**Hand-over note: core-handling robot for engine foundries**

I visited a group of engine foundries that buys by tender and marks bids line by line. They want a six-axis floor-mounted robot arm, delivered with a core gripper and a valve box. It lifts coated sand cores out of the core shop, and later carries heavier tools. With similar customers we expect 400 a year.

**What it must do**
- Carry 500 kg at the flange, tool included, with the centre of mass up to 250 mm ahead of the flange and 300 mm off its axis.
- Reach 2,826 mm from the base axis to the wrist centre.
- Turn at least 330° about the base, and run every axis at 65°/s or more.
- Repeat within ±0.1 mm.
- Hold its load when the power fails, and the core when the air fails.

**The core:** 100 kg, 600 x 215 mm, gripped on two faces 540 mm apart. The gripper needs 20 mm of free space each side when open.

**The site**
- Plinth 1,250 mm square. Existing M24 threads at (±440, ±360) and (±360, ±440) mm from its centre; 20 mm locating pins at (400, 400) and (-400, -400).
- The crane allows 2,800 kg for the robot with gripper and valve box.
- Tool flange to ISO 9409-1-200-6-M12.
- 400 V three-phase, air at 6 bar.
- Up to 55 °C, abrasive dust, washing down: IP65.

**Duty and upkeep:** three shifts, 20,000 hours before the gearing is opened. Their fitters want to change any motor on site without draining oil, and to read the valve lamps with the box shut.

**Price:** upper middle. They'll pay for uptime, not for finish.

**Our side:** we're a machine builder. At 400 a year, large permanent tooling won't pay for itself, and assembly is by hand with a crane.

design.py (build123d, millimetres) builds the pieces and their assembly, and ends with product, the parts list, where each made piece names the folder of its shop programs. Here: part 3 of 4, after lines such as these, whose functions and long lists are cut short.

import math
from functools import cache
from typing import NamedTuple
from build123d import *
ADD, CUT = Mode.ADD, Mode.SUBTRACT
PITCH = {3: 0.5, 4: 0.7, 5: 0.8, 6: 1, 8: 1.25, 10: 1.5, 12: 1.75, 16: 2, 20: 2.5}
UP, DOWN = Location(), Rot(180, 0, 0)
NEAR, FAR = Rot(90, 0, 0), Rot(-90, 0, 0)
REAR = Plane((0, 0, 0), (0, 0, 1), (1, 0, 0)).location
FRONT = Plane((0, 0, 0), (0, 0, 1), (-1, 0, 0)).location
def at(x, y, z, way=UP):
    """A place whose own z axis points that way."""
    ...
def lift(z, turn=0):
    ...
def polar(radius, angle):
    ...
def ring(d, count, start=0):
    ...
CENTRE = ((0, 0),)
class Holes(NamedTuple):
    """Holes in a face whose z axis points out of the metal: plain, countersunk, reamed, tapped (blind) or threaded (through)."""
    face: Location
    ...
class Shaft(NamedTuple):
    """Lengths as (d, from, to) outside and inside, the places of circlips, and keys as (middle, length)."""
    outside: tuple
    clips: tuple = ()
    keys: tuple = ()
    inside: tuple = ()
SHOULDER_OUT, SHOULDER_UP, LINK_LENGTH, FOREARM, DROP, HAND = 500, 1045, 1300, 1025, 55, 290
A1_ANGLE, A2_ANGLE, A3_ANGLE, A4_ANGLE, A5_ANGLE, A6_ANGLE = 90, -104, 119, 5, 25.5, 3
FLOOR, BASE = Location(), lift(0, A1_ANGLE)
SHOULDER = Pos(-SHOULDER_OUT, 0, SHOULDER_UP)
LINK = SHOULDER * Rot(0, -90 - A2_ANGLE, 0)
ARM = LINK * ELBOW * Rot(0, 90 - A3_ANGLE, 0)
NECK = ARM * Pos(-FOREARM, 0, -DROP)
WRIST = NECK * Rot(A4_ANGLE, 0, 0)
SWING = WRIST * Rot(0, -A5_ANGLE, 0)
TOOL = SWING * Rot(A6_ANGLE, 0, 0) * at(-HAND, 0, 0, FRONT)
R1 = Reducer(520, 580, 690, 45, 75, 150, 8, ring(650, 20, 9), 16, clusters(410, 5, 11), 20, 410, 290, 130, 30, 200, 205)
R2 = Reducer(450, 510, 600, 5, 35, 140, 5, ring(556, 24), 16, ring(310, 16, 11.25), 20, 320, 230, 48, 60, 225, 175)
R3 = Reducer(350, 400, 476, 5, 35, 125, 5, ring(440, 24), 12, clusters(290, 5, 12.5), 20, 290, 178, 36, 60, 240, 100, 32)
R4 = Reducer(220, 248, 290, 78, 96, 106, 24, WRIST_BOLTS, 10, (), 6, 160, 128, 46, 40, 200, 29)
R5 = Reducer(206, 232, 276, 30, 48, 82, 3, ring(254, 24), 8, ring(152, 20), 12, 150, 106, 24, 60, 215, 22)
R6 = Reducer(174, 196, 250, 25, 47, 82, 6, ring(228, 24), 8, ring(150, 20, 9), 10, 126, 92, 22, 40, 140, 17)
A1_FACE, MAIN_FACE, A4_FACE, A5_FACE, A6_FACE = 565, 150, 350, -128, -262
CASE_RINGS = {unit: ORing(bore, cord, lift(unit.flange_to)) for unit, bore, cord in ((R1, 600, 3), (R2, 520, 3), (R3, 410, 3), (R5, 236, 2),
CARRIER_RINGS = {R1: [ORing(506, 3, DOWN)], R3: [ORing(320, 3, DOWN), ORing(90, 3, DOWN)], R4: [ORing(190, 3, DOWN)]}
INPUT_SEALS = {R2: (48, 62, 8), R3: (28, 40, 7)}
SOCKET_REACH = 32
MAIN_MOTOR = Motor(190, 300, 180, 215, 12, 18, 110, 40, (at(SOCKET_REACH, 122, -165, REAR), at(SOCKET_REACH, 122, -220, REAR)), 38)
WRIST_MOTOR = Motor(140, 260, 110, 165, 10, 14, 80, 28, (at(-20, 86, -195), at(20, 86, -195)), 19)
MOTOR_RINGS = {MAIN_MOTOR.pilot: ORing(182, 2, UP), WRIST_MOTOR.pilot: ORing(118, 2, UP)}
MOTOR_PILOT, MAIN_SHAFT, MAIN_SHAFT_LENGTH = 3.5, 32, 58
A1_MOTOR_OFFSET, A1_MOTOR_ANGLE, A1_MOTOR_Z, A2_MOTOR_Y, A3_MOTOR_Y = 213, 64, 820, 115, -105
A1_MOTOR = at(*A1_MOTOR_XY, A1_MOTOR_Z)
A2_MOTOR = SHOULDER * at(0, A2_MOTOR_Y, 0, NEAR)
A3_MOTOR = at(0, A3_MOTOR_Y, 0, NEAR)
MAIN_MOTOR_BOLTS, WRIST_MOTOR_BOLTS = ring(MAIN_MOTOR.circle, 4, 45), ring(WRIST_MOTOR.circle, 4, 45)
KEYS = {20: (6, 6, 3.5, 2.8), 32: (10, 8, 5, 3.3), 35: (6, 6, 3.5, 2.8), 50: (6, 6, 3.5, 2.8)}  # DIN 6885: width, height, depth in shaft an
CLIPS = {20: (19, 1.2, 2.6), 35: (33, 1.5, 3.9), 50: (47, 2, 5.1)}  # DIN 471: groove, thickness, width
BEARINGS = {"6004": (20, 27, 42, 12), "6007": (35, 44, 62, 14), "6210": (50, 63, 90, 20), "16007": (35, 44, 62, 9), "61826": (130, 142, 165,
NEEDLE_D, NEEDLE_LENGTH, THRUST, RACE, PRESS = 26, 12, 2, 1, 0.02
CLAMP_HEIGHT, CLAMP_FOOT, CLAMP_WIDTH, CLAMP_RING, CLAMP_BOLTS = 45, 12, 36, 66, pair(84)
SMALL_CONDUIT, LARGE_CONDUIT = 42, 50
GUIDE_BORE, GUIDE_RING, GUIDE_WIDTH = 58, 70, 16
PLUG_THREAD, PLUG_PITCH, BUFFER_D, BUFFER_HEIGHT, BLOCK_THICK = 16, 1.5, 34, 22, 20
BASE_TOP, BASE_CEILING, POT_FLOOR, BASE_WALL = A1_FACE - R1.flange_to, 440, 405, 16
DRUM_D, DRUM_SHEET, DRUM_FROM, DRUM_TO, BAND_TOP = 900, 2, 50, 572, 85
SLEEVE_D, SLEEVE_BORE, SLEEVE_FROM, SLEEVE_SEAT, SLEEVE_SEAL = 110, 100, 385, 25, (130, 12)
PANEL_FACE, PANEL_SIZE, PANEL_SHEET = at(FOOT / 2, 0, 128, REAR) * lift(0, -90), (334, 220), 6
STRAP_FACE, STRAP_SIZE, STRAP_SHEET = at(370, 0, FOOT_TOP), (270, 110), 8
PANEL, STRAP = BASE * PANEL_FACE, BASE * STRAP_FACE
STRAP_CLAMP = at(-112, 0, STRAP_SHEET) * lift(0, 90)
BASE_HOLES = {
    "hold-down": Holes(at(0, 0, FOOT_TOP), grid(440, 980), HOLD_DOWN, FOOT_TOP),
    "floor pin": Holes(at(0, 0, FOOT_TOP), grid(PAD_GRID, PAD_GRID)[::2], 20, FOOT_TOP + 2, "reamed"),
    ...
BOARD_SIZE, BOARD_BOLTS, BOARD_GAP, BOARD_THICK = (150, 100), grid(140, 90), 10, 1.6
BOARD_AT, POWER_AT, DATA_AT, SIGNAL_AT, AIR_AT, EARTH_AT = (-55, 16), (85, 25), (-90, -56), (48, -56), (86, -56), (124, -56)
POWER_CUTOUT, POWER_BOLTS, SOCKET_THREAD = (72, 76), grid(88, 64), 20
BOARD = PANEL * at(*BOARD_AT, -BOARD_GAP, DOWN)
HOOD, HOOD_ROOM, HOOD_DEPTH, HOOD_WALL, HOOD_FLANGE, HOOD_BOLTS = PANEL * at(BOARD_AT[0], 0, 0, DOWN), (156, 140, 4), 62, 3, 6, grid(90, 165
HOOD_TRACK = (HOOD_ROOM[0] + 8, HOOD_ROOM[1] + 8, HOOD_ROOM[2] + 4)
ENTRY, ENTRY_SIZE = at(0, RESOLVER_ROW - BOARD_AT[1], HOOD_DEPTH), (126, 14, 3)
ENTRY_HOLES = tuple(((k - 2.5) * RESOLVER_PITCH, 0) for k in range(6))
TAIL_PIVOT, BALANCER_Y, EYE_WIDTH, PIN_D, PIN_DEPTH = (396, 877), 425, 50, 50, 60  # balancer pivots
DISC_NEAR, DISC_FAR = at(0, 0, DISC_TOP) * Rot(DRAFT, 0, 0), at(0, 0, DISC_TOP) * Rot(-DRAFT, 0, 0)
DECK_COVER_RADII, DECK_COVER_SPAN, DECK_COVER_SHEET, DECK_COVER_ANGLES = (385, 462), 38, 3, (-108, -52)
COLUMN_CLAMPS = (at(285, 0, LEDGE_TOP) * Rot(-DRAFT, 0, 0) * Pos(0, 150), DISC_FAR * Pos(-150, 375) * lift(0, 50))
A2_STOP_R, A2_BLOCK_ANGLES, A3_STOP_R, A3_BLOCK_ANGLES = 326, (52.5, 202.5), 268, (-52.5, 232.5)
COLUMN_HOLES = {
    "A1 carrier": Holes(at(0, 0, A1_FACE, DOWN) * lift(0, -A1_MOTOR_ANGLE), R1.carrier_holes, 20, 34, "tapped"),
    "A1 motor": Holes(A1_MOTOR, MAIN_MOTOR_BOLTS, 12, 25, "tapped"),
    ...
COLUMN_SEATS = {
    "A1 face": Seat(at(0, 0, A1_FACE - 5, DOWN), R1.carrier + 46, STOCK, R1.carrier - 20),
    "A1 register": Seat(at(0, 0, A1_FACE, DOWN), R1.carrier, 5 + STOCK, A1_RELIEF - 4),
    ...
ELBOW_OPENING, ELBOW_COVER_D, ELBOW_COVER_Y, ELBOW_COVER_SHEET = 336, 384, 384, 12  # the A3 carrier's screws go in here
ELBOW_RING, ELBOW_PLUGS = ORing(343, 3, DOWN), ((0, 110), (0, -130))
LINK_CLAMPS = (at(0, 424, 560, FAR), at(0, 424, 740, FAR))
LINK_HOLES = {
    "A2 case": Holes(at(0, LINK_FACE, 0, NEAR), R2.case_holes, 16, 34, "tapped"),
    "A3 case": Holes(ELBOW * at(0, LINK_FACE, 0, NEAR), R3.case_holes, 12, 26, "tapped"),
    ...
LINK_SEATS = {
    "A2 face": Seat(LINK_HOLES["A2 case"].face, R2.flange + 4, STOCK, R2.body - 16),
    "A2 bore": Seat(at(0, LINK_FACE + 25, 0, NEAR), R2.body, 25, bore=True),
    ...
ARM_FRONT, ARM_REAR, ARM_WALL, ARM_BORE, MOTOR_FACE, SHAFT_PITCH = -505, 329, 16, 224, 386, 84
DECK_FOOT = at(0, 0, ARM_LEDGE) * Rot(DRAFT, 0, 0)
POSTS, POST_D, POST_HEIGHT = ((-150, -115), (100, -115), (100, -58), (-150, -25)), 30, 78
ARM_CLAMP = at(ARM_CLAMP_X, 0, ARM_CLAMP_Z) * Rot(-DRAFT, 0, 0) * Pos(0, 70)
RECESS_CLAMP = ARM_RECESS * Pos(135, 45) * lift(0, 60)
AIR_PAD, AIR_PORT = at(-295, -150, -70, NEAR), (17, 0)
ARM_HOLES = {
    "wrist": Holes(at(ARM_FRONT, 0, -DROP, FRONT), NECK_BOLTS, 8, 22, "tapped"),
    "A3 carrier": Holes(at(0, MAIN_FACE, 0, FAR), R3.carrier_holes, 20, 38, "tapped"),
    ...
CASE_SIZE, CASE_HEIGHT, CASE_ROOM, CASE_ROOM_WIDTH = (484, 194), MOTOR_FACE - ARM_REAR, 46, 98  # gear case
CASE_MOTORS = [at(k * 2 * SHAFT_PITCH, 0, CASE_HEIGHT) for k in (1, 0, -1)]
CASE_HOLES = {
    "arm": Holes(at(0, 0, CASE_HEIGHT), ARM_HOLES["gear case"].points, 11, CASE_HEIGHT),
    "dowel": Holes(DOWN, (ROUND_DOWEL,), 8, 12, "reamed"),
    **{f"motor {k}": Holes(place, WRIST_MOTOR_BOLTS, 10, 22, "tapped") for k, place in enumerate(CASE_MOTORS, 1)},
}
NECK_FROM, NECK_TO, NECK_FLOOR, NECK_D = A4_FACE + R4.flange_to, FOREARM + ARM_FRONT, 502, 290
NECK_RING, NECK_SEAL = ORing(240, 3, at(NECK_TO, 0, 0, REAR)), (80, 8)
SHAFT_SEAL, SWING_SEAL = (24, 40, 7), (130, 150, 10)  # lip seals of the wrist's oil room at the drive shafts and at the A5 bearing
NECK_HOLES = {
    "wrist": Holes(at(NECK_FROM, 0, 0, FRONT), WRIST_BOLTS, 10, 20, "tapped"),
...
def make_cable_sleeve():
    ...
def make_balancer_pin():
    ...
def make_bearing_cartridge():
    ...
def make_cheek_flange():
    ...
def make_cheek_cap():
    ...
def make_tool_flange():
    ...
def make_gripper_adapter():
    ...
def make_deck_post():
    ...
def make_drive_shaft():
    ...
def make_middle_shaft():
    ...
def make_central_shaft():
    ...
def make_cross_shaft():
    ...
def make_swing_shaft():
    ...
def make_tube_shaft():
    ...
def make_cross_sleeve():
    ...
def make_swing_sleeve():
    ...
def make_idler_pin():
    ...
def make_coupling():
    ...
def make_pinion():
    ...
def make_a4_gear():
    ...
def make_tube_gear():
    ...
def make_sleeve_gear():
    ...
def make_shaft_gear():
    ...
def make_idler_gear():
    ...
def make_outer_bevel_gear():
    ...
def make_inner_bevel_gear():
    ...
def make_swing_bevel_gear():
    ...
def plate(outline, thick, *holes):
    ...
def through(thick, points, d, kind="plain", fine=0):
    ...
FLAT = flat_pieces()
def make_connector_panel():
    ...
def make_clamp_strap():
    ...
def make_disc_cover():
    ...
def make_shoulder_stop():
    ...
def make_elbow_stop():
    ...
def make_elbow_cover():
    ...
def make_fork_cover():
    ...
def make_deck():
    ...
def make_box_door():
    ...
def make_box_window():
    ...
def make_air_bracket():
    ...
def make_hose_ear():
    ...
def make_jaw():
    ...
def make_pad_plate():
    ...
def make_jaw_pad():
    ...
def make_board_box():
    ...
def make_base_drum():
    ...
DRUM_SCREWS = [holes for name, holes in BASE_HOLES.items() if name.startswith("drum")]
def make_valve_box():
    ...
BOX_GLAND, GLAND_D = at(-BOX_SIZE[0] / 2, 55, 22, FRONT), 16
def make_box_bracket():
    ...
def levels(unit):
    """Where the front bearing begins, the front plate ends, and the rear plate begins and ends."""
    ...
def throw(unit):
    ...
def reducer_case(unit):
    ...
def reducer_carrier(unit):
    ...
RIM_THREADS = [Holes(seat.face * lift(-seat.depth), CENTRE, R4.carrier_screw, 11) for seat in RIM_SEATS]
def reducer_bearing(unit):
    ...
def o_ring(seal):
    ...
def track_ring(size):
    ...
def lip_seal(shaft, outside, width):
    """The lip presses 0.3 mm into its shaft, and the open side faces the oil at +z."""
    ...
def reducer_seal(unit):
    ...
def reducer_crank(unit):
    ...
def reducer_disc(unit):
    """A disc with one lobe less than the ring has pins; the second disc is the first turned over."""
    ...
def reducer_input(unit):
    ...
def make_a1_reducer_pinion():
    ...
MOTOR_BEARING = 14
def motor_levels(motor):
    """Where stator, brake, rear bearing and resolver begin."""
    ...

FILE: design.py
def motor_housing(motor):
    side, end, room, seat = motor.side, -motor.length, round(0.84 * motor.side), round(1.8 * motor.journal)
    _, brake, _, resolver = motor_levels(motor)
    bolts = ring(motor.circle, 4, 45)
    with BuildPart() as housing:
        block(side, side, round(side / 6), end + 16, 0)
        for z in (brake, -round(0.12 * motor.length)):
            prism(sketch(Rectangle, side + 2, side + 2) - sketch(Rectangle, side - 4, side - 4), z - 3, z, mode=CUT)
        prism(sketch(RectangleRounded, 60, 60, 12, points=ring(motor.circle + 50, 4, 45)), end, -motor.flange, mode=CUT)
        boss(side - 40, end + 6, end + 16, draft=45)
        rod(36, end, end + 6)
        rod(motor.pilot - 0.02, 0, MOTOR_PILOT)
        for place in motor.sockets:
            rod(26, -SOCKET_REACH - 14, 0, place)
            block(22, 22, 4, 0, place.position.Y - side / 2 + 3, Pos((place * lift(-SOCKET_REACH)).position) * NEAR)
        turned([(0, 5), (motor.journal + 1, 5), (motor.journal + 1, -4), (seat, -4), (seat, -22), (room, -22), (room, brake), (seat, brake), (seat, resolver), (0, resolver)], mode=CUT)
        rod(motor.screw + 1.5, -motor.flange, 0, mode=CUT, points=bolts)
        ring_groove(MOTOR_RINGS[motor.pilot])
    return housing.part


def sleeve(bore, outside, length):
    with BuildPart() as piece:
        turned([(bore, 0), (outside, 0), (outside, length), (bore, length)])
    return piece.part


def motor_stator(motor):
    room, bore, length = round(0.84 * motor.side), motor.rotor + 2, -motor_levels(motor)[0] - 26
    with BuildPart() as stator:
        turned([(bore + 6, 0), (room - 14, 0), (room - 14, 12), (room, 12), (room, length - 12), (room - 14, length - 12), (room - 14, length),
                (bore + 6, length), (bore + 6, length - 12), (bore, length - 12), (bore, 12), (bore + 6, 12)])
    return stator.part


def motor_brake(motor):
    return sleeve(motor.journal + 1, round(0.84 * motor.side), round(0.12 * motor.length))


def motor_resolver(motor):
    return sleeve(motor.journal + 1, round(1.8 * motor.journal), 18)


def motor_bearing(motor):
    return sleeve(motor.journal + 0.04, round(1.8 * motor.journal), MOTOR_BEARING)


def motor_rotor(motor):
    stator, _, _, resolver = motor_levels(motor)
    with BuildPart() as rotor:
        rod(motor.rotor, stator + 12, -38)
        rod(motor.journal + 8, stator - 4, -4.05 - MOTOR_BEARING)
        if motor is MAIN_MOTOR:
            rod(motor.journal, resolver + 0.1, 10)
            rod(MAIN_SHAFT, 10, MAIN_SHAFT_LENGTH)
            key_prism(MAIN_SHAFT, 34, 40, ADD)
        else:
            rod(motor.journal, resolver + 0.1, CASE_HEIGHT - 40)
            rod(20, 0, CASE_HEIGHT + 3)
            key_prism(20, CASE_HEIGHT - 20, 25, ADD)
            clip_groove(20, CASE_HEIGHT)
    return rotor.part


# ---------------------------------------------------------------- other bought parts


@cache
def cap_screw(d, length):
    head, key = {3: (5.5, 2.5), 4: (7, 3), 6: (10, 5), 8: (13, 6), 10: (16, 8), 12: (18, 10), 16: (24, 14), 20: (30, 17)}[d]
    with BuildPart() as screw:
        turned([(0, -length), (d - 1, -length), (d, 0.5 - length), (d, 0), (head, 0), (head, 0.9 * d), (head - 0.2 * d, d), (0, d)])
        hexagon(key, 0.45 * d, d, mode=CUT)
    return screw.part


def make_collar_screw():
    with BuildPart() as screw:
        turned([(0, -COLLAR_SCREW_LENGTH), (6, -COLLAR_SCREW_LENGTH), (6, 3 - COUNTERSINK / 2), (COUNTERSINK, 0), (0, 0)])
        hexagon(4, -2.2, 0, mode=CUT)
    return screw.part


def make_collar_pin():
    with BuildPart() as pin:
        rod(COLLAR_PIN, -COLLAR_PIN_LENGTH, 0)
        rod(COLLAR_PIN - 2 * COLLAR_PIN_WALL, -COLLAR_PIN_LENGTH, 0, mode=CUT)
        block(COLLAR_PIN, 1, 0, -COLLAR_PIN_LENGTH, 0, Pos(COLLAR_PIN / 2, 0), CUT)
    return pin.part


@cache
def inner_ring(name):
    bore, shoulder, _, width = BEARINGS[name]
    return sleeve(bore, shoulder, width)


@cache
def outer_ring(name):
    bore, shoulder, outside, width = BEARINGS[name]
    rim = outside - (shoulder - bore) + 0.5
    with BuildPart() as piece:
        turned([(shoulder + 0.06, 0.3), (rim, 0.3), (rim, 0), (outside, 0), (outside, width), (rim, width), (rim, width - 0.3), (shoulder + 0.06, width - 0.3)])
    return piece.part


@cache
def circlip(d):
    groove, thick, width = CLIPS[d]
    lugs = [polar(groove / 2 + 0.7 * width, angle) for angle in (-107, -73)]
    with BuildPart() as clip:
        rod(groove + 1.5 * width, 0, thick, Pos(0, width / 4))
        rod(1.5 * width, 0, thick, points=lugs)
        rod(groove, 0, thick, mode=CUT)
        rod(0.7 * width, 0, thick, mode=CUT, points=lugs)
        block(1.25 * width, d, 0, 0, thick, Pos(0, -d / 2), CUT)
    return clip.part


@cache
def parallel_key(length):
    return plate(sketch(SlotOverall, length, 6), 6)


def dowel(d, length):
    return round_piece(Shaft(((d, 0, length),)))


def studded(profile, thread, length, key=0):
    """A round body on z = 0 with a threaded stud below it."""
    with BuildPart() as piece:
        turned([(0, -length), (thread, -length), (thread, 0), *profile, (0, profile[-1][1])])
        if key:
            hexagon(key, profile[-1][1] - 7, profile[-1][1], mode=CUT)
    return piece.part


def make_buffer():
    return studded([(BUFFER_D, 0), (BUFFER_D, BUFFER_HEIGHT - 5), (BUFFER_D - 8, BUFFER_HEIGHT)], 8, 14)


def make_swing_buffer():
    return studded([(25, 0), (25, 4)], 6, 8)


def make_zeroing_cartridge():
    return studded([(18, 0), (18, 14), (20, 14), (20, 26)], 8, 7)


def make_oil_plug():
    return studded([(21, 0), (21, 3)], PLUG_THREAD, 12, 8)


def make_bulkhead():
    return studded([(27, 0), (27, 5), (22, 5), (22, 24)], SOCKET_THREAD, 20)


def make_earth_stud():
    return studded([(16, 0), (16, 6), (8, 6), (8, 26)], 8, 22)


def make_gland():
    with BuildPart() as gland:
        turned([(7, -7), (22, -7), (22, -BOX_SHEET), (GLAND_D, -BOX_SHEET), (GLAND_D, 0), (22, 0), (22, 4), (11, 16), (7, 16)])
    return gland.part


def make_cable_entry():
    with BuildPart() as strip:
        prism(track(ENTRY_SIZE), 0, HOOD_WALL)
        for z in (-2, HOOD_WALL):
            prism(track(ENTRY_SIZE, 1.5), z, z + 2)
        rod(5, -2, HOOD_WALL + 2, mode=CUT, points=ENTRY_HOLES)
    return strip.part


def make_sealing_air_elbow():
    with BuildPart() as elbow:
        rod(6, -5, 0)
        hexagon(10, 0, 4)
        rod(12.8, 4, 19.4)
        rod(12, -FITTING_MOUTH.position.X, 0, FITTING_MOUTH)
        rod(3, -5, 15, mode=CUT)
        rod(2.8, -FITTING_MOUTH.position.X, 0, FITTING_MOUTH, CUT)
    return elbow.part


def make_board_standoff():
    with BuildPart() as standoff:
        hexagon(5.5, 0, BOARD_GAP)
        rod(3, -PANEL_SHEET, 0)
        rod(3, 3, BOARD_GAP, mode=CUT)
    return standoff.part


def make_door_standoff():
    with BuildPart() as standoff:
        hexagon(10, 0, BOX_DEPTH - BOX_SHEET)
        rod(6, 0, BOX_DEPTH, mode=CUT)
    return standoff.part


def make_resolver_board():
    return plate(sketch(Rectangle, *BOARD_SIZE), BOARD_THICK, through(BOARD_THICK, BOARD_BOLTS, 3.2))


def make_power_socket():
    across, high = POWER_CUTOUT
    with BuildPart() as socket:
        block(across + 30, high + 10, 5, 0, 5)
        block(across - 1, high - 1, 6, -25, 32)
        block(across - 12, high - 12, 4, 12, 32, mode=CUT)
        rod(6.6, 0, 5, mode=CUT, points=POWER_BOLTS)
    return socket.part


def conduit_clamp(bore):
    with BuildPart() as clamp:
        block(104, CLAMP_WIDTH, 6, 0, CLAMP_FOOT)
        block(56, CLAMP_WIDTH, 0, 0, CLAMP_HEIGHT)
        rod(CLAMP_RING, -CLAMP_WIDTH / 2, CLAMP_WIDTH / 2, at(0, 0, CLAMP_HEIGHT, FAR))
        rod(bore, -CLAMP_WIDTH, CLAMP_WIDTH, at(0, 0, CLAMP_HEIGHT, FAR), CUT)
        rod(9, 0, CLAMP_FOOT, mode=CUT, points=CLAMP_BOLTS)
    return clamp.part


def make_hose_guide():
    """A narrow ring with rounded mouths, through which the tool hose slides at any angle."""
    with BuildPart() as guide:
        block(104, CLAMP_WIDTH, 6, 0, CLAMP_FOOT)
        block(44, GUIDE_WIDTH, 0, 0, CLAMP_HEIGHT)
        rod(GUIDE_RING, -GUIDE_WIDTH / 2, GUIDE_WIDTH / 2, at(0, 0, CLAMP_HEIGHT, FAR))
        rod(GUIDE_BORE, -CLAMP_WIDTH, CLAMP_WIDTH, at(0, 0, CLAMP_HEIGHT, FAR), CUT)
        fillet(guide.edges().filter_by(GeomType.CIRCLE).filter_by(lambda edge: abs(edge.radius - GUIDE_BORE / 2) < 0.01), 5)
        rod(9, 0, CLAMP_FOOT, mode=CUT, points=CLAMP_BOLTS)
    return guide.part


def make_balancer_cylinder():
    head = BARREL_END - 70
    with BuildPart() as cylinder:
        rod(EYE_D + 16, -EYE_WIDTH / 2, EYE_WIDTH / 2)
        turned([(0, 40), (46, 40), (46, 62), (BARREL_D, 80), (BARREL_D, head - 40), (BARREL_D + 14, head - 40), (BARREL_D + 14, BARREL_END), (0, BARREL_END)], REAR)
        block(56, 2 * FLASK_OFFSET + 60, 8, -30, 30, Pos(head, 0))
        for side in (1, -1):
            flask = at(head - 130, side * FLASK_OFFSET, 0, REAR)
            revolve(flask * NEAR * (sketch(SlotOverall, 190, FLASK_D, rotation=90) & polygon([(0, -100), (100, -100), (100, 100), (0, 100)])), Axis(flask))
            rod(40, -102, 110, flask)
        turned([(0, 40), (20, 40), (20, 62), (63, 62), (63, 88), (0, 88)], Pos(head, 0))  # pressure gauge
        turned([(0, 90), (PISTON_D, 90), (PISTON_D, head + 20), (ROD_D + 0.06, head + 20), (ROD_D + 0.06, BARREL_END), (0, BARREL_END)], REAR, CUT)
        rod(PIN_D, -EYE_WIDTH, EYE_WIDTH, mode=CUT)
    return cylinder.part


def make_balancer_rod():
    with BuildPart() as piston:
        rod(EYE_D - 14, -EYE_WIDTH / 2, EYE_WIDTH / 2)
        turned([(0, 30), (ROD_D, 30), (ROD_D, ROD_LENGTH - 50), (PISTON_D - 0.06, ROD_LENGTH - 50), (PISTON_D - 0.06, ROD_LENGTH), (0, ROD_LENGTH)], FRONT)
        rod(PIN_D, -EYE_WIDTH, EYE_WIDTH, mode=CUT)
    return piston.part


def make_valve_island():
    long, high, deep = ISLAND_SIZE
    floor = BOX_SHEET - BOX_SIZE[1] / 2
    with BuildPart() as island:
        block(long, high, 4, BOX_SHEET, deep, Pos(0, floor + 3 + high / 2))
        prism(sketch(Rectangle, 30, high - 30, points=[(x, floor + high / 2) for x in PORTS]), deep, deep + 14)
        rod(PORT_D, -4, PORT_LENGTH, at(0, floor, PORT_DEPTH, NEAR), points=[(x, 0) for x in PORTS])
        rod(6, BOX_SHEET, BOX_SHEET + 14, mode=CUT, points=ISLAND_BOLTS)
    return island.part


UNIT_SIZE, UNIT_FOOT = (50, 80, 44), 10


def small_unit(knob=0):
    """A block with two screw ears: a valve, a sensor distributor or, with a knob, a regulator."""
    wide, long, high = UNIT_SIZE
    with BuildPart() as unit:
        block(wide, long, 6, 0, UNIT_FOOT)
        block(wide, long - 30, 4, 0, high)
        if knob:
            rod(knob, high, high + 20)
        rod(6.6, 0, UNIT_FOOT, mode=CUT, points=UNIT_BOLTS)
    return unit.part


RAM_FROM = 2 * CLAMP_END + CLAMP_PISTON + JAW_STROKE


def ram_section(play):
    """Round, with two flats that keep it from turning."""
    return sketch(Circle, (RAM_D - play) / 2) & sketch(Rectangle, RAM_D, RAM_D - 10 - play)


def make_clamp_cylinder():
    axis = at(0, 0, RAM_Z, FAR)
    with BuildPart() as cylinder:
        block(CYLINDER_SIDE, CYLINDER_SIDE, 3, 0.5, CYLINDER_LENGTH, axis)
        rod(CLAMP_BORE, CLAMP_END, RAM_FROM - CLAMP_END, axis, CUT)
        rod(CLAMP_ROD + 0.06, CLAMP_END, RAM_FROM, axis, CUT)
        prism(ram_section(0), RAM_FROM - 1, CYLINDER_LENGTH, axis, CUT)
        rod(11, 0, 2 * RAM_Z, mode=CUT, points=CYLINDER_BOLTS)
        drill(*VALVE_HOLES, EAR_HOLES)
    return cylinder.part


def make_clamp_ram():
    axis = at(0, 0, RAM_Z, FAR)
    with BuildPart() as ram:
        rod(CLAMP_BORE - 0.06, CLAMP_END, CLAMP_END + CLAMP_PISTON, axis * lift(JAW_RESERVE))
        rod(CLAMP_ROD, CLAMP_END, RAM_FROM, axis * lift(JAW_RESERVE))
        prism(ram_section(0.06), RAM_FROM + JAW_RESERVE, JAW_FACE, axis)
        rod(12, JAW_FACE - 24, JAW_FACE, axis, CUT, JAW_BOLTS)
    return ram.part


def make_sand_core():
    (high, thick), half = CORE_SIZE, JAW_FACE - PAD_PLATE_THICK - PAD_THICK
    with BuildPart() as core:
        Box(high, 2 * half, thick)
        fillet(core.edges(), 8)
        for y in (-160, -80, 0, 80, 160):
            block(80, 22, 6, high / 2 - 14, high / 2, at(0, y, -20, REAR), CUT)
        rod(26, half - 20, half, NEAR, CUT, ((150, -35), (115, -45), (45, -35)))
        pad(330, 380, 30, thick / 2, thick / 2 + 45, at(-110, 0, 0, DOWN), slope=1)
    return core.part


# ---------------------------------------------------------------- places of the copies

REDUCERS = {
    "A1": (R1, BASE_HOLES["reducer"].face * lift(BASE_CEILING - A1_FACE), -A1_ANGLE),
    "A2": (R2, SHOULDER * at(0, MAIN_FACE, 0, FAR), -90 - A2_ANGLE),
    "A3": (R3, ARM * at(0, MAIN_FACE, 0, FAR), A3_ANGLE - 90),
    "A4": (R4, WRIST * at(A4_FACE, 0, 0, REAR), -A4_ANGLE),
    "A5": (R5, WRIST * at(0, A5_FACE, 0, FAR), -A5_ANGLE),
    "A6": (R6, SWING * Rot(A6_ANGLE, 0, 0) * at(A6_FACE, 0, 0, REAR), -A6_ANGLE),
}
OVER = Rot(0, 180, 0)
CASE = ARM * at(ARM_REAR, 0, -DROP, REAR)
MAIN_MOTORS = [A1_MOTOR * lift(0, -90) * OVER, A2_MOTOR * DOWN, ARM * A3_MOTOR * OVER]
WRIST_MOTORS = [CASE * place * OVER for place in CASE_MOTORS]

# Each shaft is turned so that its teeth stand in its mate's gaps.
HALF_PINION, HALF_WHEEL, HALF_OUTER, HALF_INNER = (180 / gear.teeth for gear in (PINION, IDLER, OUTER_BEVEL, INNER_BEVEL))
WRIST_ROTORS = [ARM * Pos(MOTOR_FACE, 0, -DROP + 2 * k * SHAFT_PITCH) * Rot(A4_ANGLE, 0, 0) * FRONT for k in (1, 0, -1)]
DRIVES = [ARM * at(0, 0, -DROP + k * SHAFT_PITCH, REAR) * lift(0, HALF_PINION - A4_ANGLE) for k in (1, -1)]
MIDDLE = ARM * at(0, 0, -DROP, REAR) * lift(0, A4_ANGLE)
TUBE, CROSS, PIVOT, IDLE = WRIST * at(APEX, 0, 0, REAR), WRIST * at(APEX, 0, 0, FAR), WRIST * FAR, WRIST * at(APEX / 2, 0, 0, FAR)
SLEEVES = [(TUBE, TUBE_SHAFT), (CROSS * lift(0, HALF_OUTER), CROSS_SLEEVE), (PIVOT * lift(0, HALF_OUTER), SWING_SLEEVE)]
SPINDLES = [(TUBE, CENTRAL_SHAFT), (CROSS * lift(0, HALF_INNER), CROSS_SHAFT), (PIVOT * lift(0, HALF_INNER), SWING_SHAFT)]
A6_INPUT = SWING * FRONT * lift(0, HALF_INNER - HALF_OUTER - A5_ANGLE)
INPUTS = {
    "A1": REDUCERS["A1"][1], "A2": MAIN_MOTORS[1] * lift(MAIN_FACE - A2_MOTOR_Y), "A3": MAIN_MOTORS[2] * lift(MAIN_FACE - A3_MOTOR_Y),
    "A4": REDUCERS["A4"][1], "A5": SPINDLES[2][0] * lift(A5_FACE), "A6": A6_INPUT * lift(-A6_FACE) * DOWN,
}
PINIONS = [DRIVES[0] * lift(A4_PLANE - FOREARM), DRIVES[1] * lift(TUBE_PLANE + FACE_WIDTH - FOREARM) * DOWN,
           *(place * lift(ARM_REAR + PINION.hub_to) * DOWN for place in DRIVES), *(place * lift(CASE_HEIGHT - PINION.hub_to) for place in WRIST_ROTORS[::2])]
SMALL_BEARINGS = [*(place * lift(z) for z in (NECK_FLOOR - FOREARM, ARM_REAR - 12) for place in DRIVES), *(IDLE * lift(z) for z in IDLER_PLANES)]
PINION_BEARING = COLUMN_SEATS["pinion bearing seat"].floor
SLEEVE_BEARINGS = [place * lift(z) for place, _ in SLEEVES for z in BEARING_PLANES]
NEEDLES = [place * lift(z) for place, spec in SLEEVES for z in (spec.inside[1][1] - NEEDLE_LENGTH, spec.inside[1][2])]
# Each thrust cage runs on a hardened washer at its hollow shaft's end, and on a hardened gear or a second washer.
THRUSTS = [place * lift(z) for place, spec in SLEEVES for z in (spec.outside[0][1] - RACE - THRUST, spec.outside[0][2] + RACE)]
RACES = [*(place * lift(z) for place, spec in SLEEVES for z in (spec.outside[0][1] - RACE, spec.outside[0][2])), THRUSTS[1] * lift(THRUST), THRUSTS[4] * lift(-RACE)]


def clip_places(shafts):
    return [place * lift(z) for place, spec in shafts for z in spec.clips]


def key_places(shafts, length):
    return [place * at(seat_d(spec) / 2 - KEYS[20][2], 0, middle, REAR) for place, spec in shafts for middle, long in spec.keys if long == length]


SMALL_CLIPS = clip_places([*((place, DRIVE_SHAFT) for place in DRIVES), *SPINDLES, (IDLE, IDLER_PIN)]) + [place * lift(CASE_HEIGHT) for place in WRIST_ROTORS[::2]]
LARGE_CLIPS = clip_places(SLEEVES) + [A6_INPUT * lift(SWING_BEVEL.seat_from - CLIPS[35][1])]
LONG_KEYS = key_places([*((place, DRIVE_SHAFT) for place in DRIVES), (MIDDLE, MIDDLE_SHAFT), *SPINDLES], 25)
SHORT_KEYS = key_places(SLEEVES + SPINDLES, 14)


def stop_places(face, unit, angles):
    """One block of each pair is turned over, so that both buffers face away from the link."""
    seat = face * lift(unit.flange_to - unit.flange_from)
    return [seat * lift(BLOCK_THICK, angles[0]) * DOWN, seat * lift(0, angles[1])] if unit is R2 else [seat * lift(0, angles[0]), seat * lift(BLOCK_THICK, angles[1]) * DOWN]


def case_screws(holes, angles, blocked):
    """The screws of a reducer's case that pass through a stop block, or those that don't."""
    under = [any(math.dist(p, polar(math.hypot(*p), a)) < 40 for a in angles) for p in holes.points]
    return [LINK * place for place, hit in zip(holes.places(R2.flange_to - R2.flange_from + BLOCK_THICK * blocked), under) if hit == blocked]


SHOULDER_STOPS = stop_places(LINK * LINK_HOLES["A2 case"].face, R2, A2_BLOCK_ANGLES)
ELBOW_STOPS = stop_places(LINK * LINK_HOLES["A3 case"].face, R3, A3_BLOCK_ANGLES)
BUFFERS = [place * FLAT[name][-1].face for name, places in (("shoulder stop", SHOULDER_STOPS), ("elbow stop", ELBOW_STOPS)) for place in places]
PINS = [COLUMN_SEATS["pin face"].floor, LINK * LINK_SEATS["pin face"].floor]
TOP = ARM * DECK
BRACKET, VALVE_BOX, AIR_BRACKET = TOP * Pos(BOX_X, BOX_Y, DECK_SHEET), TOP * BOX, ARM * AIR_PAD
DISTRIBUTOR, REGULATOR = (AIR_BRACKET * Pos(0, y, AIR_BRACKET_SHEET) for y in (DISTRIBUTOR_Y, REGULATOR_Y))
AIR_ELBOW = AIR_BRACKET * Pos(*AIR_PORT) * lift(0, -90)
ELBOW_LID, FORK_LID, CHEEK = LINK * LINK_HOLES["cover"].face, WRIST * FORK_HOLES["cover"].face, WRIST * FORK_HOLES["cheek"].face
CLAMPS = [STRAP * STRAP_CLAMP, *COLUMN_CLAMPS, *(LINK * place for place in LINK_CLAMPS), ARM * ARM_CLAMP, *(TOP * place for place in DECK_CLAMPS), TOOL * EAR_HOLES.face * HOSE_CLAMP, ARM * RECESS_CLAMP]
CLAMP_KINDS = {"Small clamp": (1, 7, 10, 11), "Large clamp": (2, 3, 4, 5, 6), "Hose guide": (8, 9)}
CARTRIDGES = [*COLUMN_HOLES["gauge"].places(), *(LINK * LINK_HOLES[f"{a} gauge"].face for a in ("A2", "A3")), NECK * NECK_HOLES["gauge"].face, *(SWING * SWING_HOLES[f"{a} gauge"].face for a in ("A5", "A6"))]
PLUGS = [BASE * BASE_HOLES["plug"].face, *(LINK * place for place in LINK_HOLES["plug"].places()), *(ELBOW_LID * Pos(x, y, ELBOW_COVER_SHEET) for x, y in ELBOW_PLUGS),
         FORK_LID * Pos(*FORK_PLUG, COVER_SHEET), COLUMN_HOLES["plug"].face]
COLLAR, SWING_BUFFERS = ([WRIST * place for place in places] for places in (COLLAR_PLACES, SWING_STOPS))
SIDES = [TOOL, TOOL * lift(0, 180)]
CHECK_VALVES = [SIDES[0] * GRIPPER_VALVE, SIDES[1] * SECOND_VALVE]
JAWS = [side * at(0, JAW_FACE + JAW_THICK, RAM_Z, NEAR) for side in SIDES]
PAD_PLATES = [TOOL * at(0, y, RAM_Z, NEAR) for y in (JAW_FACE, PAD_PLATE_THICK - JAW_FACE)]
PADS = [PAD_PLATES[0] * lift(PAD_PLATE_THICK), PAD_PLATES[1] * lift(-PAD_THICK)]


def over(frame, holes, grip):
    return [frame * place for place in holes.places(grip)]


def spread(places, points, z=0, way=UP):
    return [place * at(x, y, z, way) for place in places for x, y in points]


# thread, length, and the places of the heads
SCREWS = {
    "A1 case screw": (16, 75, over(BASE, BASE_HOLES["reducer"], 0)),
    "A1 carrier screw": (20, 160, over(FLOOR, COLUMN_HOLES["A1 carrier"], levels(R1)[3])),
    "A2 case screw": (16, 60, case_screws(LINK_HOLES["A2 case"], A2_BLOCK_ANGLES, False)),
    "A2 stop screw": (16, 80, case_screws(LINK_HOLES["A2 case"], A2_BLOCK_ANGLES, True)),
    "A2 carrier screw": (20, 65, over(FLOOR, COLUMN_HOLES["A2 carrier"], 0)),
    "A3 case screw": (12, 50, case_screws(LINK_HOLES["A3 case"], A3_BLOCK_ANGLES, False)),
    "A3 stop screw": (12, 70, case_screws(LINK_HOLES["A3 case"], A3_BLOCK_ANGLES, True)),
    "A3 carrier screw": (20, 140, over(ARM, ARM_HOLES["A3 carrier"], levels(R3)[3])),
    "Main motor screw": (12, 40, spread(MAIN_MOTORS, MAIN_MOTOR_BOLTS, -MAIN_MOTOR.flange, DOWN)),
    "Wrist motor screw": (10, 35, spread(WRIST_MOTORS, WRIST_MOTOR_BOLTS, -WRIST_MOTOR.flange, DOWN)),
    "Gear case screw": (10, 75, over(CASE, CASE_HOLES["arm"], 0)),
    "Counterweight screw": (20, 60, over(ARM, WEIGHT_HOLES["near"], 0) + over(ARM, WEIGHT_HOLES["far"], 0)),
    "Input housing screw": (8, 80, over(NECK, NECK_HOLES["arm"], 0)),
    "Wrist screw": (10, 35, over(NECK, NECK_HOLES["wrist"], R4.flange_to - R4.flange_from)),
    "Cartridge screw": (6, 16, spread([TUBE, CROSS, PIVOT], CARTRIDGE_BOLTS, CARTRIDGE_TO)),
    "Fork cover screw": (6, 20, over(WRIST, FORK_HOLES["cover"], COVER_SHEET)),

    "Cheek screw": (10, 25, over(CHEEK, CHEEK_FLANGE_HOLES["fork"], 0)),
    "A5 carrier screw": (12, 55, over(CHEEK, CHEEK_FLANGE_HOLES["carrier"], 0)),
    "A5 case screw": (8, 35, over(SWING, SWING_HOLES["A5 case"], R5.flange_to - R5.flange_from)),
    "A6 case screw": (8, 35, over(SWING, SWING_HOLES["A6 case"], R6.flange_to - R6.flange_from)),
    "A6 carrier screw": (10, 35, over(TOOL, FLANGE_HOLES["carrier"], -11)),
    "Balancer screw": (12, 140, [place * lift(EYE_WIDTH + 10) for place in PINS]),
    "Drum screw": (6, 12, [BASE * holes.face * lift(DRUM_SHEET) for holes in DRUM_SCREWS]),
    "Strap screw": (8, 20, over(BASE, BASE_HOLES["strap"], STRAP_SHEET)),
    "Panel screw": (6, 16, over(BASE, BASE_HOLES["panel"], PANEL_SHEET)),
    "Socket screw": (6, 12, spread([PANEL * Pos(*POWER_AT)], POWER_BOLTS, PANEL_SHEET + 5)),
    "Board screw": (3, 8, spread([BOARD], BOARD_BOLTS, BOARD_THICK)),
    "Board box screw": (4, 12, spread([HOOD], HOOD_BOLTS, HOOD_FLANGE)),
    "Disc cover screw": (6, 12, [place for k in (1, 2) for place in over(FLOOR, COLUMN_HOLES[f"cover {k}"], DECK_COVER_SHEET)]),
    "Elbow cover screw": (6, 20, over(LINK, LINK_HOLES["cover"], ELBOW_COVER_SHEET)),
    "Clamp screw": (8, 20, spread(CLAMPS, CLAMP_BOLTS, CLAMP_FOOT)),
    "Deck screw": (10, 100, spread([TOP], POSTS, DECK_SHEET)),
    "Bracket screw": (8, 12, spread([BRACKET], BRACKET_BOLTS, BRACKET_SHEET)),
    "Air bracket screw": (8, 16, over(ARM, ARM_HOLES["air bracket"], AIR_BRACKET_SHEET)),
    "Box screw": (6, 16, spread([VALVE_BOX], BOX_BOLTS + ISLAND_BOLTS, -BRACKET_SHEET, DOWN)),
    "Door screw": (6, 12, spread([VALVE_BOX], BOX_BOLTS, BOX_DEPTH + DOOR_SHEET)),
    "Unit screw": (6, 16, spread([DISTRIBUTOR, REGULATOR, *CHECK_VALVES], UNIT_BOLTS, UNIT_FOOT)),
    "Adapter screw": (12, 25, over(TOOL, ADAPTER_HOLES["flange"], -13)),
    "Cylinder screw": (10, 160, spread(SIDES, CYLINDER_BOLTS, ADAPTER_THICK + CYLINDER_SIDE)),
    "Jaw screw": (12, 70, spread(JAWS, JAW_BOLTS, 0, DOWN)),
    "Pad screw": (10, 60, spread(JAWS, PAD_BOLTS, 0, DOWN)),
    "Ear screw": (6, 16, over(TOOL, EAR_HOLES, EAR_SHEET)),
}


# O-rings: size and groove, and the places of the pieces that carry them
O_RINGS = {
    **{f"{axis} case O-ring": (CASE_RINGS[unit], [place]) for axis, (unit, place, _) in REDUCERS.items() if unit in CASE_RINGS},
    **{f"{axis} {where} O-ring": (seal, [place]) for axis, (unit, place, _) in REDUCERS.items() for where, seal in zip(("carrier", "centre"), CARRIER_RINGS.get(unit, ()))},
    "Main motor O-ring": (MOTOR_RINGS[MAIN_MOTOR.pilot], MAIN_MOTORS),
    "Wrist motor O-ring": (MOTOR_RINGS[WRIST_MOTOR.pilot], WRIST_MOTORS),
    "Elbow cover O-ring": (ELBOW_RING, [ELBOW_LID]),
    "Input housing O-ring": (NECK_RING, [NECK]),
}


def ring_places(name):
    seal, places = O_RINGS[name]
    return [place * seal.place for place in places]


def o_rings(name):
    return copies(ring_places(name), o_ring(O_RINGS[name][0]))


def copies(places, piece):
    return [place * piece for place in places]


def screws(name):
    d, length, places = SCREWS[name]
    return copies(places, cap_screw(d, length))


def clamp_copies(kind, part):
    return copies([CLAMPS[k - 1] for k in CLAMP_KINDS[kind]], part)


def reducer_places(axis):
    """The cranks turn as often as the ring has pins, and carry the discs round with them."""
    unit, carrier, turn = REDUCERS[axis]
    first, front, rear, _ = levels(unit)
    x, y = polar(throw(unit), 90 + unit.pins * turn)
    return {
        "case": [carrier * lift(0, turn)], "carrier": [carrier], "input": [INPUTS[axis]], "seal": [carrier * lift(unit.nose + 1)],
        "bearing": [carrier * lift(first + 0.04), carrier * lift(rear)],
        "crank": [carrier * Pos(*p) * lift(0, unit.pins * turn) for p in ring(unit.crank_circle, 3)],
        "disc": [carrier * at(x, y, front + 0.5), carrier * at(-x, -y, rear - 0.5, DOWN)],
    }


def reducer_copies(axis, part, make):
    return copies(reducer_places(axis)[part], make(REDUCERS[axis][0]))


def motor_copies(motor, part, make):
    stator, brake, bearing, resolver = motor_levels(motor)
    heights = {"housing": [0], "stator": [stator], "brake": [brake], "bearing": [-4 - MOTOR_BEARING, bearing], "resolver": [resolver]}[part]
    return copies([place * lift(z) for place in (MAIN_MOTORS if motor is MAIN_MOTOR else WRIST_MOTORS) for z in heights], make(motor))


if __name__ == "__main__":
    assembly = Compound(children=[
        BASE * make_base(),  # Base-1
        BASE * make_base_drum(),  # Base drum-1
        lift(POT_FLOOR - SLEEVE_SEAL[1]) * lip_seal(SLEEVE_D, *SLEEVE_SEAL),  # Sleeve seal-1
        STRAP * make_clamp_strap(),  # Clamp strap-1
        PANEL * make_connector_panel(),  # Connector panel-1
        PANEL * Pos(*POWER_AT, PANEL_SHEET) * make_power_socket(),  # Motor socket-1
        PANEL * Pos(*DATA_AT, PANEL_SHEET) * make_bulkhead(),  # Data socket-1
        PANEL * Pos(*SIGNAL_AT, PANEL_SHEET) * make_bulkhead(),  # Tool socket-1
        PANEL * Pos(*AIR_AT, PANEL_SHEET) * make_bulkhead(),  # Air inlet-1
        PANEL * Pos(*EARTH_AT, PANEL_SHEET) * make_earth_stud(),  # Earth stud-1
        *copies(spread([BOARD], BOARD_BOLTS, -BOARD_GAP), make_board_standoff()),  # Board standoff
        BOARD * make_resolver_board(),  # Resolver board-1
        HOOD * make_board_box(),  # Board box-1
        HOOD * DOWN * track_ring(HOOD_TRACK),  # Board box O-ring-1
        HOOD * ENTRY * make_cable_entry(),  # Cable entry-1
        FLOOR * make_column(),  # Column-1
        FLOOR * make_cable_sleeve(),  # Cable sleeve-1
        *copies([DISC_NEAR * lift(0, a) for a in DECK_COVER_ANGLES], make_disc_cover()),  # Disc cover
        LINK * make_link_arm(),  # Link arm-1
        ELBOW_LID * make_elbow_cover(),  # Elbow cover-1
        *copies(SHOULDER_STOPS, make_shoulder_stop()),  # Shoulder stop
        *copies(ELBOW_STOPS, make_elbow_stop()),  # Elbow stop
        *copies(BUFFERS, make_buffer()),  # Buffer
        BALANCER * make_balancer_cylinder(),  # Balancer cylinder-1
        BALANCER * Pos((ROD_PIN - TAIL_PIN).length, 0) * make_balancer_rod(),  # Balancer rod-1
        *copies(PINS, make_balancer_pin()),  # Balancer pin
        ARM * make_arm(),  # Arm-1
        CASE * make_gear_case(),  # Gear case-1
        *copies(over(ARM, ARM_HOLES["dowel"], -10), dowel(8, 20)),  # Case dowel
        ARM * make_counterweight(),  # Counterweight-1
        *copies(DRIVES, make_drive_shaft()),  # Drive shaft
        MIDDLE * make_middle_shaft(),  # Middle shaft-1
        *copies([MIDDLE * lift(z) for z in (MIDDLE_FROM + 35 - COUPLING_LENGTH, MIDDLE_TO - 35)], make_coupling()),  # Coupling
        *copies(PINIONS, make_pinion()),  # Pinion
        NECK * make_input_housing(),  # Input housing-1
        NECK * at(NECK_TO + NECK_SEAL[1], 0, 0, FRONT) * lip_seal(COUPLING_D, *NECK_SEAL),  # Coupling seal-1
        *copies([NECK * at(NECK_TO + 1 + SHAFT_SEAL[2], 0, k * SHAFT_PITCH, FRONT) for k in (1, -1)], lip_seal(*SHAFT_SEAL)),  # Drive shaft seal
        WRIST * make_fork(),  # Fork-1
        FORK_LID * make_fork_cover(),  # Fork cover-1
        FORK_LID * COVER_INSIDE * track_ring(COVER_TRACK),  # Fork cover O-ring-1
        *copies(SWING_BUFFERS, make_swing_buffer()),  # Swing buffer
        CHEEK * make_cheek_flange(),  # Cheek flange-1
        CHEEK * lift(CHEEK_FLANGE_THICK) * make_cheek_cap(),  # Cheek cap-1
        *copies([TUBE, CROSS, PIVOT], make_bearing_cartridge()),  # Bearing cartridge
        TUBE * make_tube_shaft(),  # Tube shaft-1
        TUBE * make_central_shaft(),  # Central shaft-1
        SLEEVES[1][0] * make_cross_sleeve(),  # Cross sleeve-1
        SPINDLES[1][0] * make_cross_shaft(),  # Cross shaft-1
        SLEEVES[2][0] * make_swing_sleeve(),  # Swing sleeve-1
        SPINDLES[2][0] * make_swing_shaft(),  # Swing shaft-1
        IDLE * make_idler_pin(),  # Idler pin-1
        TUBE * lift(A4_PLANE - APEX) * make_a4_gear(),  # A4 gear-1
        TUBE * lift(TUBE_PLANE - APEX) * make_tube_gear(),  # Tube gear-1
        *copies([place * lift(INNER_PLANE) for place, _ in SLEEVES[1:]], make_sleeve_gear()),  # Sleeve gear
        *copies([place * lift(OUTER_PLANE) for place, _ in SPINDLES[1:]], make_shaft_gear()),  # Shaft gear
        *copies([IDLE * lift(INNER_PLANE, HALF_WHEEL - HALF_OUTER), IDLE * lift(OUTER_PLANE, HALF_WHEEL - HALF_INNER)], make_idler_gear()),  # Idler gear
        *copies([place for place, _ in SLEEVES[:2]], make_outer_bevel_gear()),  # Outer bevel gear
        *copies([place for place, _ in SPINDLES[:2]], make_inner_bevel_gear()),  # Inner bevel gear
        *copies([SLEEVES[2][0], A6_INPUT], make_swing_bevel_gear()),  # Swing bevel gear
        SWING * make_swing_housing(),  # Swing housing-1
        PIVOT * lift(SWING_SEAL_Y + SWING_SEAL[2]) * DOWN * lip_seal(*SWING_SEAL),  # Swing seal-1
        TOOL * make_tool_flange(),  # Tool flange-1
        *copies(SMALL_BEARINGS, inner_ring("6004")),  # Shaft bearing inner ring
        *copies(SMALL_BEARINGS, outer_ring("6004")),  # Shaft bearing outer ring
        *copies(SLEEVE_BEARINGS, inner_ring("6007")),  # Sleeve bearing inner ring
        *copies(SLEEVE_BEARINGS, outer_ring("6007")),  # Sleeve bearing outer ring
        PIVOT * lift(SWING_FAR - 18) * inner_ring("61826"),  # Swing bearing inner ring-1
        PIVOT * lift(SWING_FAR - 18) * outer_ring("61826"),  # Swing bearing outer ring-1
        PINION_BEARING * inner_ring("6210"),  # Pinion bearing inner ring-1
        PINION_BEARING * outer_ring("6210"),  # Pinion bearing outer ring-1
        PINION_BEARING * lift(BEARINGS["6210"][3]) * circlip(50),  # Pinion circlip-1
        TUBE * lift(TUBE_BEARING) * inner_ring("16007"),  # Tube bearing inner ring-1
        TUBE * lift(TUBE_BEARING) * outer_ring("16007"),  # Tube bearing outer ring-1
        *copies(NEEDLES, sleeve(20.04, NEEDLE_D, NEEDLE_LENGTH)),  # Needle bearing
        *copies(THRUSTS, sleeve(20.1, 35, THRUST)),  # Thrust bearing
        *copies(RACES, sleeve(20.1, 35, RACE)),  # Thrust washer
        *copies(SMALL_CLIPS, circlip(20)),  # Small circlip
        *copies(LARGE_CLIPS, circlip(35)),  # Large circlip
        *copies(LONG_KEYS, parallel_key(25)),  # Long key
        *copies(SHORT_KEYS, parallel_key(14)),  # Short key
        *reducer_copies("A1", "case", reducer_case),  # A1 reducer case
        *reducer_copies("A1", "carrier", reducer_carrier),  # A1 reducer carrier
        *reducer_copies("A1", "bearing", reducer_bearing),  # A1 reducer bearing
        *reducer_copies("A1", "seal", reducer_seal),  # A1 reducer seal
        *reducer_copies("A1", "crank", reducer_crank),  # A1 reducer crank
        *reducer_copies("A1", "disc", reducer_disc),  # A1 reducer disc
        *reducer_copies("A1", "input", reducer_input),  # A1 reducer input
        *reducer_copies("A2", "case", reducer_case),  # A2 reducer case
        *reducer_copies("A2", "carrier", reducer_carrier),  # A2 reducer carrier
        *reducer_copies("A2", "bearing", reducer_bearing),  # A2 reducer bearing
        *reducer_copies("A2", "seal", reducer_seal),  # A2 reducer seal
        *reducer_copies("A2", "crank", reducer_crank),  # A2 reducer crank
        *reducer_copies("A2", "disc", reducer_disc),  # A2 reducer disc
        *reducer_copies("A2", "input", reducer_input),  # A2 reducer input
        *reducer_copies("A3", "case", reducer_case),  # A3 reducer case
        *reducer_copies("A3", "carrier", reducer_carrier),  # A3 reducer carrier
        *reducer_copies("A3", "bearing", reducer_bearing),  # A3 reducer bearing
        *reducer_copies("A3", "seal", reducer_seal),  # A3 reducer seal
        *reducer_copies("A3", "crank", reducer_crank),  # A3 reducer crank
        *reducer_copies("A3", "disc", reducer_disc),  # A3 reducer disc
        *reducer_copies("A3", "input", reducer_input),  # A3 reducer input
        *reducer_copies("A4", "case", reducer_case),  # A4 reducer case
        *reducer_copies("A4", "carrier", reducer_carrier),  # A4 reducer carrier
        *reducer_copies("A4", "bearing", reducer_bearing),  # A4 reducer bearing
        *reducer_copies("A4", "seal", reducer_seal),  # A4 reducer seal
        *reducer_copies("A4", "crank", reducer_crank),  # A4 reducer crank
        *reducer_copies("A4", "disc", reducer_disc),  # A4 reducer disc
        *reducer_copies("A4", "input", reducer_input),  # A4 reducer input
        *reducer_copies("A5", "case", reducer_case),  # A5 reducer case
        *reducer_copies("A5", "carrier", reducer_carrier),  # A5 reducer carrier
        *reducer_copies("A5", "bearing", reducer_bearing),  # A5 reducer bearing
        *reducer_copies("A5", "seal", reducer_seal),  # A5 reducer seal
        *reducer_copies("A5", "crank", reducer_crank),  # A5 reducer crank
        *reducer_copies("A5", "disc", reducer_disc),  # A5 reducer disc
        *reducer_copies("A5", "input", reducer_input),  # A5 reducer input
        *reducer_copies("A6", "case", reducer_case),  # A6 reducer case
        *reducer_copies("A6", "carrier", reducer_carrier),  # A6 reducer carrier
        *reducer_copies("A6", "bearing", reducer_bearing),  # A6 reducer bearing
        *reducer_copies("A6", "seal", reducer_seal),  # A6 reducer seal
        *reducer_copies("A6", "crank", reducer_crank),  # A6 reducer crank
        *reducer_copies("A6", "disc", reducer_disc),  # A6 reducer disc
        *reducer_copies("A6", "input", reducer_input),  # A6 reducer input
        REDUCERS["A2"][1] * lip_seal(*INPUT_SEALS[R2]),  # A2 reducer input seal-1
        REDUCERS["A3"][1] * lip_seal(*INPUT_SEALS[R3]),  # A3 reducer input seal-1
        MAIN_MOTORS[0] * lift(A1_MOTOR_Z - A1_FACE) * make_a1_reducer_pinion(),  # A1 reducer pinion-1
        *motor_copies(MAIN_MOTOR, "housing", motor_housing),  # Main motor housing
        *motor_copies(MAIN_MOTOR, "stator", motor_stator),  # Main motor stator
        *motor_copies(MAIN_MOTOR, "brake", motor_brake),  # Main motor brake
        *motor_copies(MAIN_MOTOR, "bearing", motor_bearing),  # Main motor bearing
        *motor_copies(MAIN_MOTOR, "resolver", motor_resolver),  # Main motor resolver
        *copies(MAIN_MOTORS, motor_rotor(MAIN_MOTOR)),  # Main motor rotor
        *motor_copies(WRIST_MOTOR, "housing", motor_housing),  # Wrist motor housing
        *motor_copies(WRIST_MOTOR, "stator", motor_stator),  # Wrist motor stator
        *motor_copies(WRIST_MOTOR, "brake", motor_brake),  # Wrist motor brake
        *motor_copies(WRIST_MOTOR, "bearing", motor_bearing),  # Wrist motor bearing
        *motor_copies(WRIST_MOTOR, "resolver", motor_resolver),  # Wrist motor resolver
        *copies(WRIST_ROTORS, motor_rotor(WRIST_MOTOR)),  # Wrist motor rotor
        *clamp_copies("Small clamp", conduit_clamp(SMALL_CONDUIT)),  # Small clamp
        *clamp_copies("Large clamp", conduit_clamp(LARGE_CONDUIT)),  # Large clamp
        *clamp_copies("Hose guide", make_hose_guide()),  # Hose guide
        *copies(CARTRIDGES, make_zeroing_cartridge()),  # Zeroing cartridge
        *copies(PLUGS, make_oil_plug()),  # Oil plug
        *copies(spread([ARM * DECK_FOOT], POSTS), make_deck_post()),  # Deck post
        TOP * make_deck(),  # Deck-1
        BRACKET * make_box_bracket(),  # Box bracket-1
        VALVE_BOX * make_valve_box(),  # Valve box-1
        VALVE_BOX * make_valve_island(),  # Valve island-1
        VALVE_BOX * BOX_GLAND * make_gland(),  # Grommet-1
        *copies(spread([VALVE_BOX], BOX_BOLTS, BOX_SHEET), make_door_standoff()),  # Door standoff
        VALVE_BOX * lift(BOX_DEPTH) * make_box_door(),  # Box door-1
        VALVE_BOX * lift(BOX_DEPTH - PANE_SHEET) * make_box_window(),  # Box window-1
        AIR_BRACKET * make_air_bracket(),  # Air bracket-1
        AIR_ELBOW * make_sealing_air_elbow(),  # Sealing air elbow-1
        DISTRIBUTOR * small_unit(),  # Signal distributor-1
        REGULATOR * small_unit(36),  # Air regulator-1
        TOOL * make_gripper_adapter(),  # Gripper adapter-1
        over(TOOL, FLANGE_HOLES["pin"], -12)[0] * dowel(12, 30),  # Flange dowel-1
        TOOL * EAR_HOLES.face * make_hose_ear(),  # Hose ear-1
        *copies(SIDES, make_clamp_cylinder()),  # Clamp cylinder
        *copies(SIDES, make_clamp_ram()),  # Clamp ram
        *copies(CHECK_VALVES, small_unit()),  # Check valve
        *copies(JAWS, make_jaw()),  # Jaw
        *copies(PAD_PLATES, make_pad_plate()),  # Pad plate
        *copies(PADS, make_jaw_pad()),  # Jaw pad
        TOOL * Pos(CORE_AT[0], 0, CORE_AT[1]) * make_sand_core(),  # Sand core-1
        *o_rings("A1 case O-ring"),  # A1 case O-ring
        *o_rings("A2 case O-ring"),  # A2 case O-ring
        *o_rings("A3 case O-ring"),  # A3 case O-ring
        *o_rings("A5 case O-ring"),  # A5 case O-ring
        *o_rings("A6 case O-ring"),  # A6 case O-ring
        *o_rings("A1 carrier O-ring"),  # A1 carrier O-ring
        *o_rings("A3 carrier O-ring"),  # A3 carrier O-ring
        *o_rings("A3 centre O-ring"),  # A3 centre O-ring
        *o_rings("A4 carrier O-ring"),  # A4 carrier O-ring
        *o_rings("Main motor O-ring"),  # Main motor O-ring
        *o_rings("Wrist motor O-ring"),  # Wrist motor O-ring
        *o_rings("Elbow cover O-ring"),  # Elbow cover O-ring
        *o_rings("Input housing O-ring"),  # Input housing O-ring
        *screws("A1 case screw"),  # A1 case screw
        *screws("A1 carrier screw"),  # A1 carrier screw
        *screws("A2 case screw"),  # A2 case screw
        *screws("A2 stop screw"),  # A2 stop screw
        *screws("A2 carrier screw"),  # A2 carrier screw
        *screws("A3 case screw"),  # A3 case screw
        *screws("A3 stop screw"),  # A3 stop screw
        *screws("A3 carrier screw"),  # A3 carrier screw
        *screws("Main motor screw"),  # Main motor screw
        *screws("Wrist motor screw"),  # Wrist motor screw
        *screws("Gear case screw"),  # Gear case screw
        *screws("Counterweight screw"),  # Counterweight screw
        *screws("Input housing screw"),  # Input housing screw
        *screws("Wrist screw"),  # Wrist screw
        *copies(spread(COLLAR, CENTRE, -COLLAR_PIN_SUNK), make_collar_pin()),  # Collar pin
        *copies(COLLAR, make_collar_screw()),  # Collar screw
        *screws("Cartridge screw"),  # Cartridge screw
        *screws("Fork cover screw"),  # Fork cover screw
        *screws("Cheek screw"),  # Cheek screw
        *screws("A5 carrier screw"),  # A5 carrier screw
        *screws("A5 case screw"),  # A5 case screw
        *screws("A6 case screw"),  # A6 case screw
        *screws("A6 carrier screw"),  # A6 carrier screw
        *screws("Balancer screw"),  # Balancer screw
        *screws("Drum screw"),  # Drum screw
        *screws("Strap screw"),  # Strap screw
        *screws("Panel screw"),  # Panel screw
        *screws("Socket screw"),  # Socket screw
        *screws("Board screw"),  # Board screw
        *screws("Board box screw"),  # Board box screw
        *screws("Disc cover screw"),  # Disc cover screw
        *screws("Elbow cover screw"),  # Elbow cover screw
        *screws("Clamp screw"),  # Clamp screw
        *screws("Deck screw"),  # Deck screw
        *screws("Bracket screw"),  # Bracket screw
        *screws("Air bracket screw"),  # Air bracket screw
        *screws("Box screw"),  # Box screw
        *screws("Door screw"),  # Door screw
        *screws("Unit screw"),  # Unit screw
        *screws("Adapter screw"),  # Adapter screw
        *screws("Cylinder screw"),  # Cylinder screw
        *screws("Jaw screw"),  # Jaw screw
        *screws("Pad screw"),  # Pad screw
        *screws("Ear screw"),  # Ear screw
    ])

    # ------------------------------------------------------------ pieces

    def point(place, x=0, y=0, z=0):
        return [round(v, 4) for v in (place * Pos(x, y, z)).position]

    def way(place, x=0, y=0, z=1):
        return [round(v, 7) for v in (place * Pos(x, y, z)).position - place.position]

    def named(name, *numbers):
        return [f"{name}-{k}" for k in numbers]

    def made(material, finish, *names):
        return {name: {"folder": name.lower().replace(" ", "_"), "material": material, "finish": finish} for name in names}

    def bought(name, material, finish, grams, **more):
        return {"bought": name, "material": material, "finish": finish, "grams": grams, **more}

    def tapped(*groups):
        return [{"male": False, "d": h.d, "pitch": h.pitch, "from": point(place), "to": point(place, z=-h.depth)} for h in groups for place in h.places()]

    def stud(d, length, pitch=0):
        return [{"male": True, "d": d, "pitch": pitch or PITCH[d], "from": [0, 0, 0], "to": [0, 0, -length]}]

    ORANGE, SILVER, BLACK, GREY, DULL = "#e8541e paint", "#c6c6c9 paint", "#1b1c1e paint", "#a9aaa6 paint", "#8a8284 paint"
    REDUCER_SHARES = {"case": 0.25, "carrier": 0.33, "bearing": 0.025, "seal": 0.002, "crank": 0.022, "disc": 0.135}
    INPUT_GRAMS = dict(zip(REDUCERS, (13000, 1150, 2000, 520, 360, 1700)))
    MOTOR_SHARES = {"housing": 0.32, "stator": 0.27, "rotor": 0.27, "brake": 0.115, "bearing": 0.008, "resolver": 0.009}

    def reducer_pieces(axis):
        unit = REDUCERS[axis][0]
        name = f"{'hollow ' * (unit in (R1, R4))}cycloidal reducer {unit.flange} mm, {unit.ratio} to 1, with angular contact main bearings"
        finishes = {"case": ORANGE if unit in (R2, R3) else SILVER, "seal": "brown rubber", "disc": "blackened steel"}
        parts = {part: bought(name, "rubber FKM" if part == "seal" else "bearing steel", finishes.get(part, "bright steel"), round(1000 * unit.kg * share)) for part, share in REDUCER_SHARES.items()}
        parts["input"] = bought(name, "bearing steel", "bright steel", INPUT_GRAMS[axis])
        if unit in INPUT_SEALS:
            parts["input seal"] = bought(name, "rubber FKM", finishes["seal"], 12)
        if unit is R1:
            parts["case"]["threads"] = tapped(Holes(lift(unit.flange_to), unit.case_holes, unit.case_screw, unit.flange_to - unit.flange_from))
            parts["pinion"] = bought(name, "bearing steel", "bright steel", 2800)
        elif unit is R4:
            parts["carrier"]["threads"] = tapped(*RIM_THREADS)
        elif unit is not R3:
            parts["carrier"]["threads"] = tapped(Holes(DOWN, unit.carrier_holes, unit.carrier_screw, levels(unit)[1] - 3))
        return {f"{axis} reducer {part}": entry for part, entry in parts.items()}

    def motor_pieces(size, motor, name):
        finishes = {"housing": BLACK, "stator": "copper", "resolver": "copper", "brake": "blackened steel"}
        return {f"{size} motor {part}": bought(name, "aluminium" if part == "housing" else "steel", finishes.get(part, "bright steel"), round(1000 * motor.kg * share)) for part, share in MOTOR_SHARES.items()}

    def bearing_pieces(use, name, grams):
        return {f"{use} bearing {part} ring": bought(name, "bearing steel", "bright steel", round(grams * share)) for part, share in (("inner", 0.35), ("outer", 0.65))}

    PAINTED_OVER = {**{f"{axis} {kind} screw": ORANGE for axis in ("A2", "A3") for kind in ("case", "stop")}, "Cheek screw": DULL, "A5 carrier screw": DULL}
    BALANCER_UNIT = "hydropneumatic balancer cylinder 80/40 x 340, 160 to 230 bar, with two nitrogen accumulators of 2 l, charging valve, safety valve, gauge and bearing eyes"
    CLAMP_UNIT = "guided air cylinder, bore 100, rod 25, stroke 30, 6 bar, ram on roller guides, with position sensor"
    pieces = {
        **made("ductile iron", BLACK, "Base"),
        **made("ductile iron", ORANGE, "Column", "Link arm"),
        **made("cast iron", "#38393b paint", "Counterweight"),
        **made("aluminium A356", ORANGE, "Arm", "Gear case"),
        **made("aluminium A356", SILVER, "Input housing", "Fork", "Swing housing"),
        **made("aluminium 6061-T6", SILVER, "Fork cover", "Cheek cap"),
        **made("aluminium 6061-T6", "aluminium", "Bearing cartridge", "Gripper adapter", "Deck post", "Cable sleeve"),
        **made("stainless steel 304", "stainless steel", "Tool flange"),
        **made("steel C45", DULL, "Cheek flange"),
        **made("steel C45", "bright steel", "Drive shaft", "Middle shaft", "Coupling", "Idler pin"),
        **made("alloy steel 42CrMo4", "bright steel", "Tube shaft", "Cross sleeve", "Swing sleeve", "Balancer pin"),
        **made("case-hardening steel 16MnCr5", "bright steel", "Central shaft", "Cross shaft", "Swing shaft", "Pinion", "A4 gear", "Tube gear", "Sleeve gear", "Shaft gear",
               "Idler gear", "Outer bevel gear", "Inner bevel gear", "Swing bevel gear"),
        **made("aluminium 6061-T6", ORANGE, "Elbow cover"),
        **made("mild steel S235", ORANGE, "Disc cover", "Shoulder stop", "Elbow stop"),
        **made("mild steel S235", BLACK, "Clamp strap", "Connector panel", "Deck", "Box bracket", "Air bracket", "Hose ear"),
        **made("mild steel S235", "#2c2c30 paint", "Jaw", "Pad plate"),
        **made("steel DC01", BLACK, "Base drum"),
        **made("steel DC01", GREY, "Valve box", "Box door"),
        **made("acrylic", "clear", "Box window"),
        **made("rubber NBR", "black rubber", "Jaw pad"),
        **made("PA6-GF30 V0", "black plastic", "Board box"),
        **made("FR4", "green", "Resolver board"),
        **{name: entry for axis in REDUCERS for name, entry in reducer_pieces(axis).items()},
        **motor_pieces("Main", MAIN_MOTOR, "AC servomotor 400 V 9 kW at 3000 rpm, 48 N m at standstill, 150 N m peak, with 24 V brake 150 N m and resolver"),
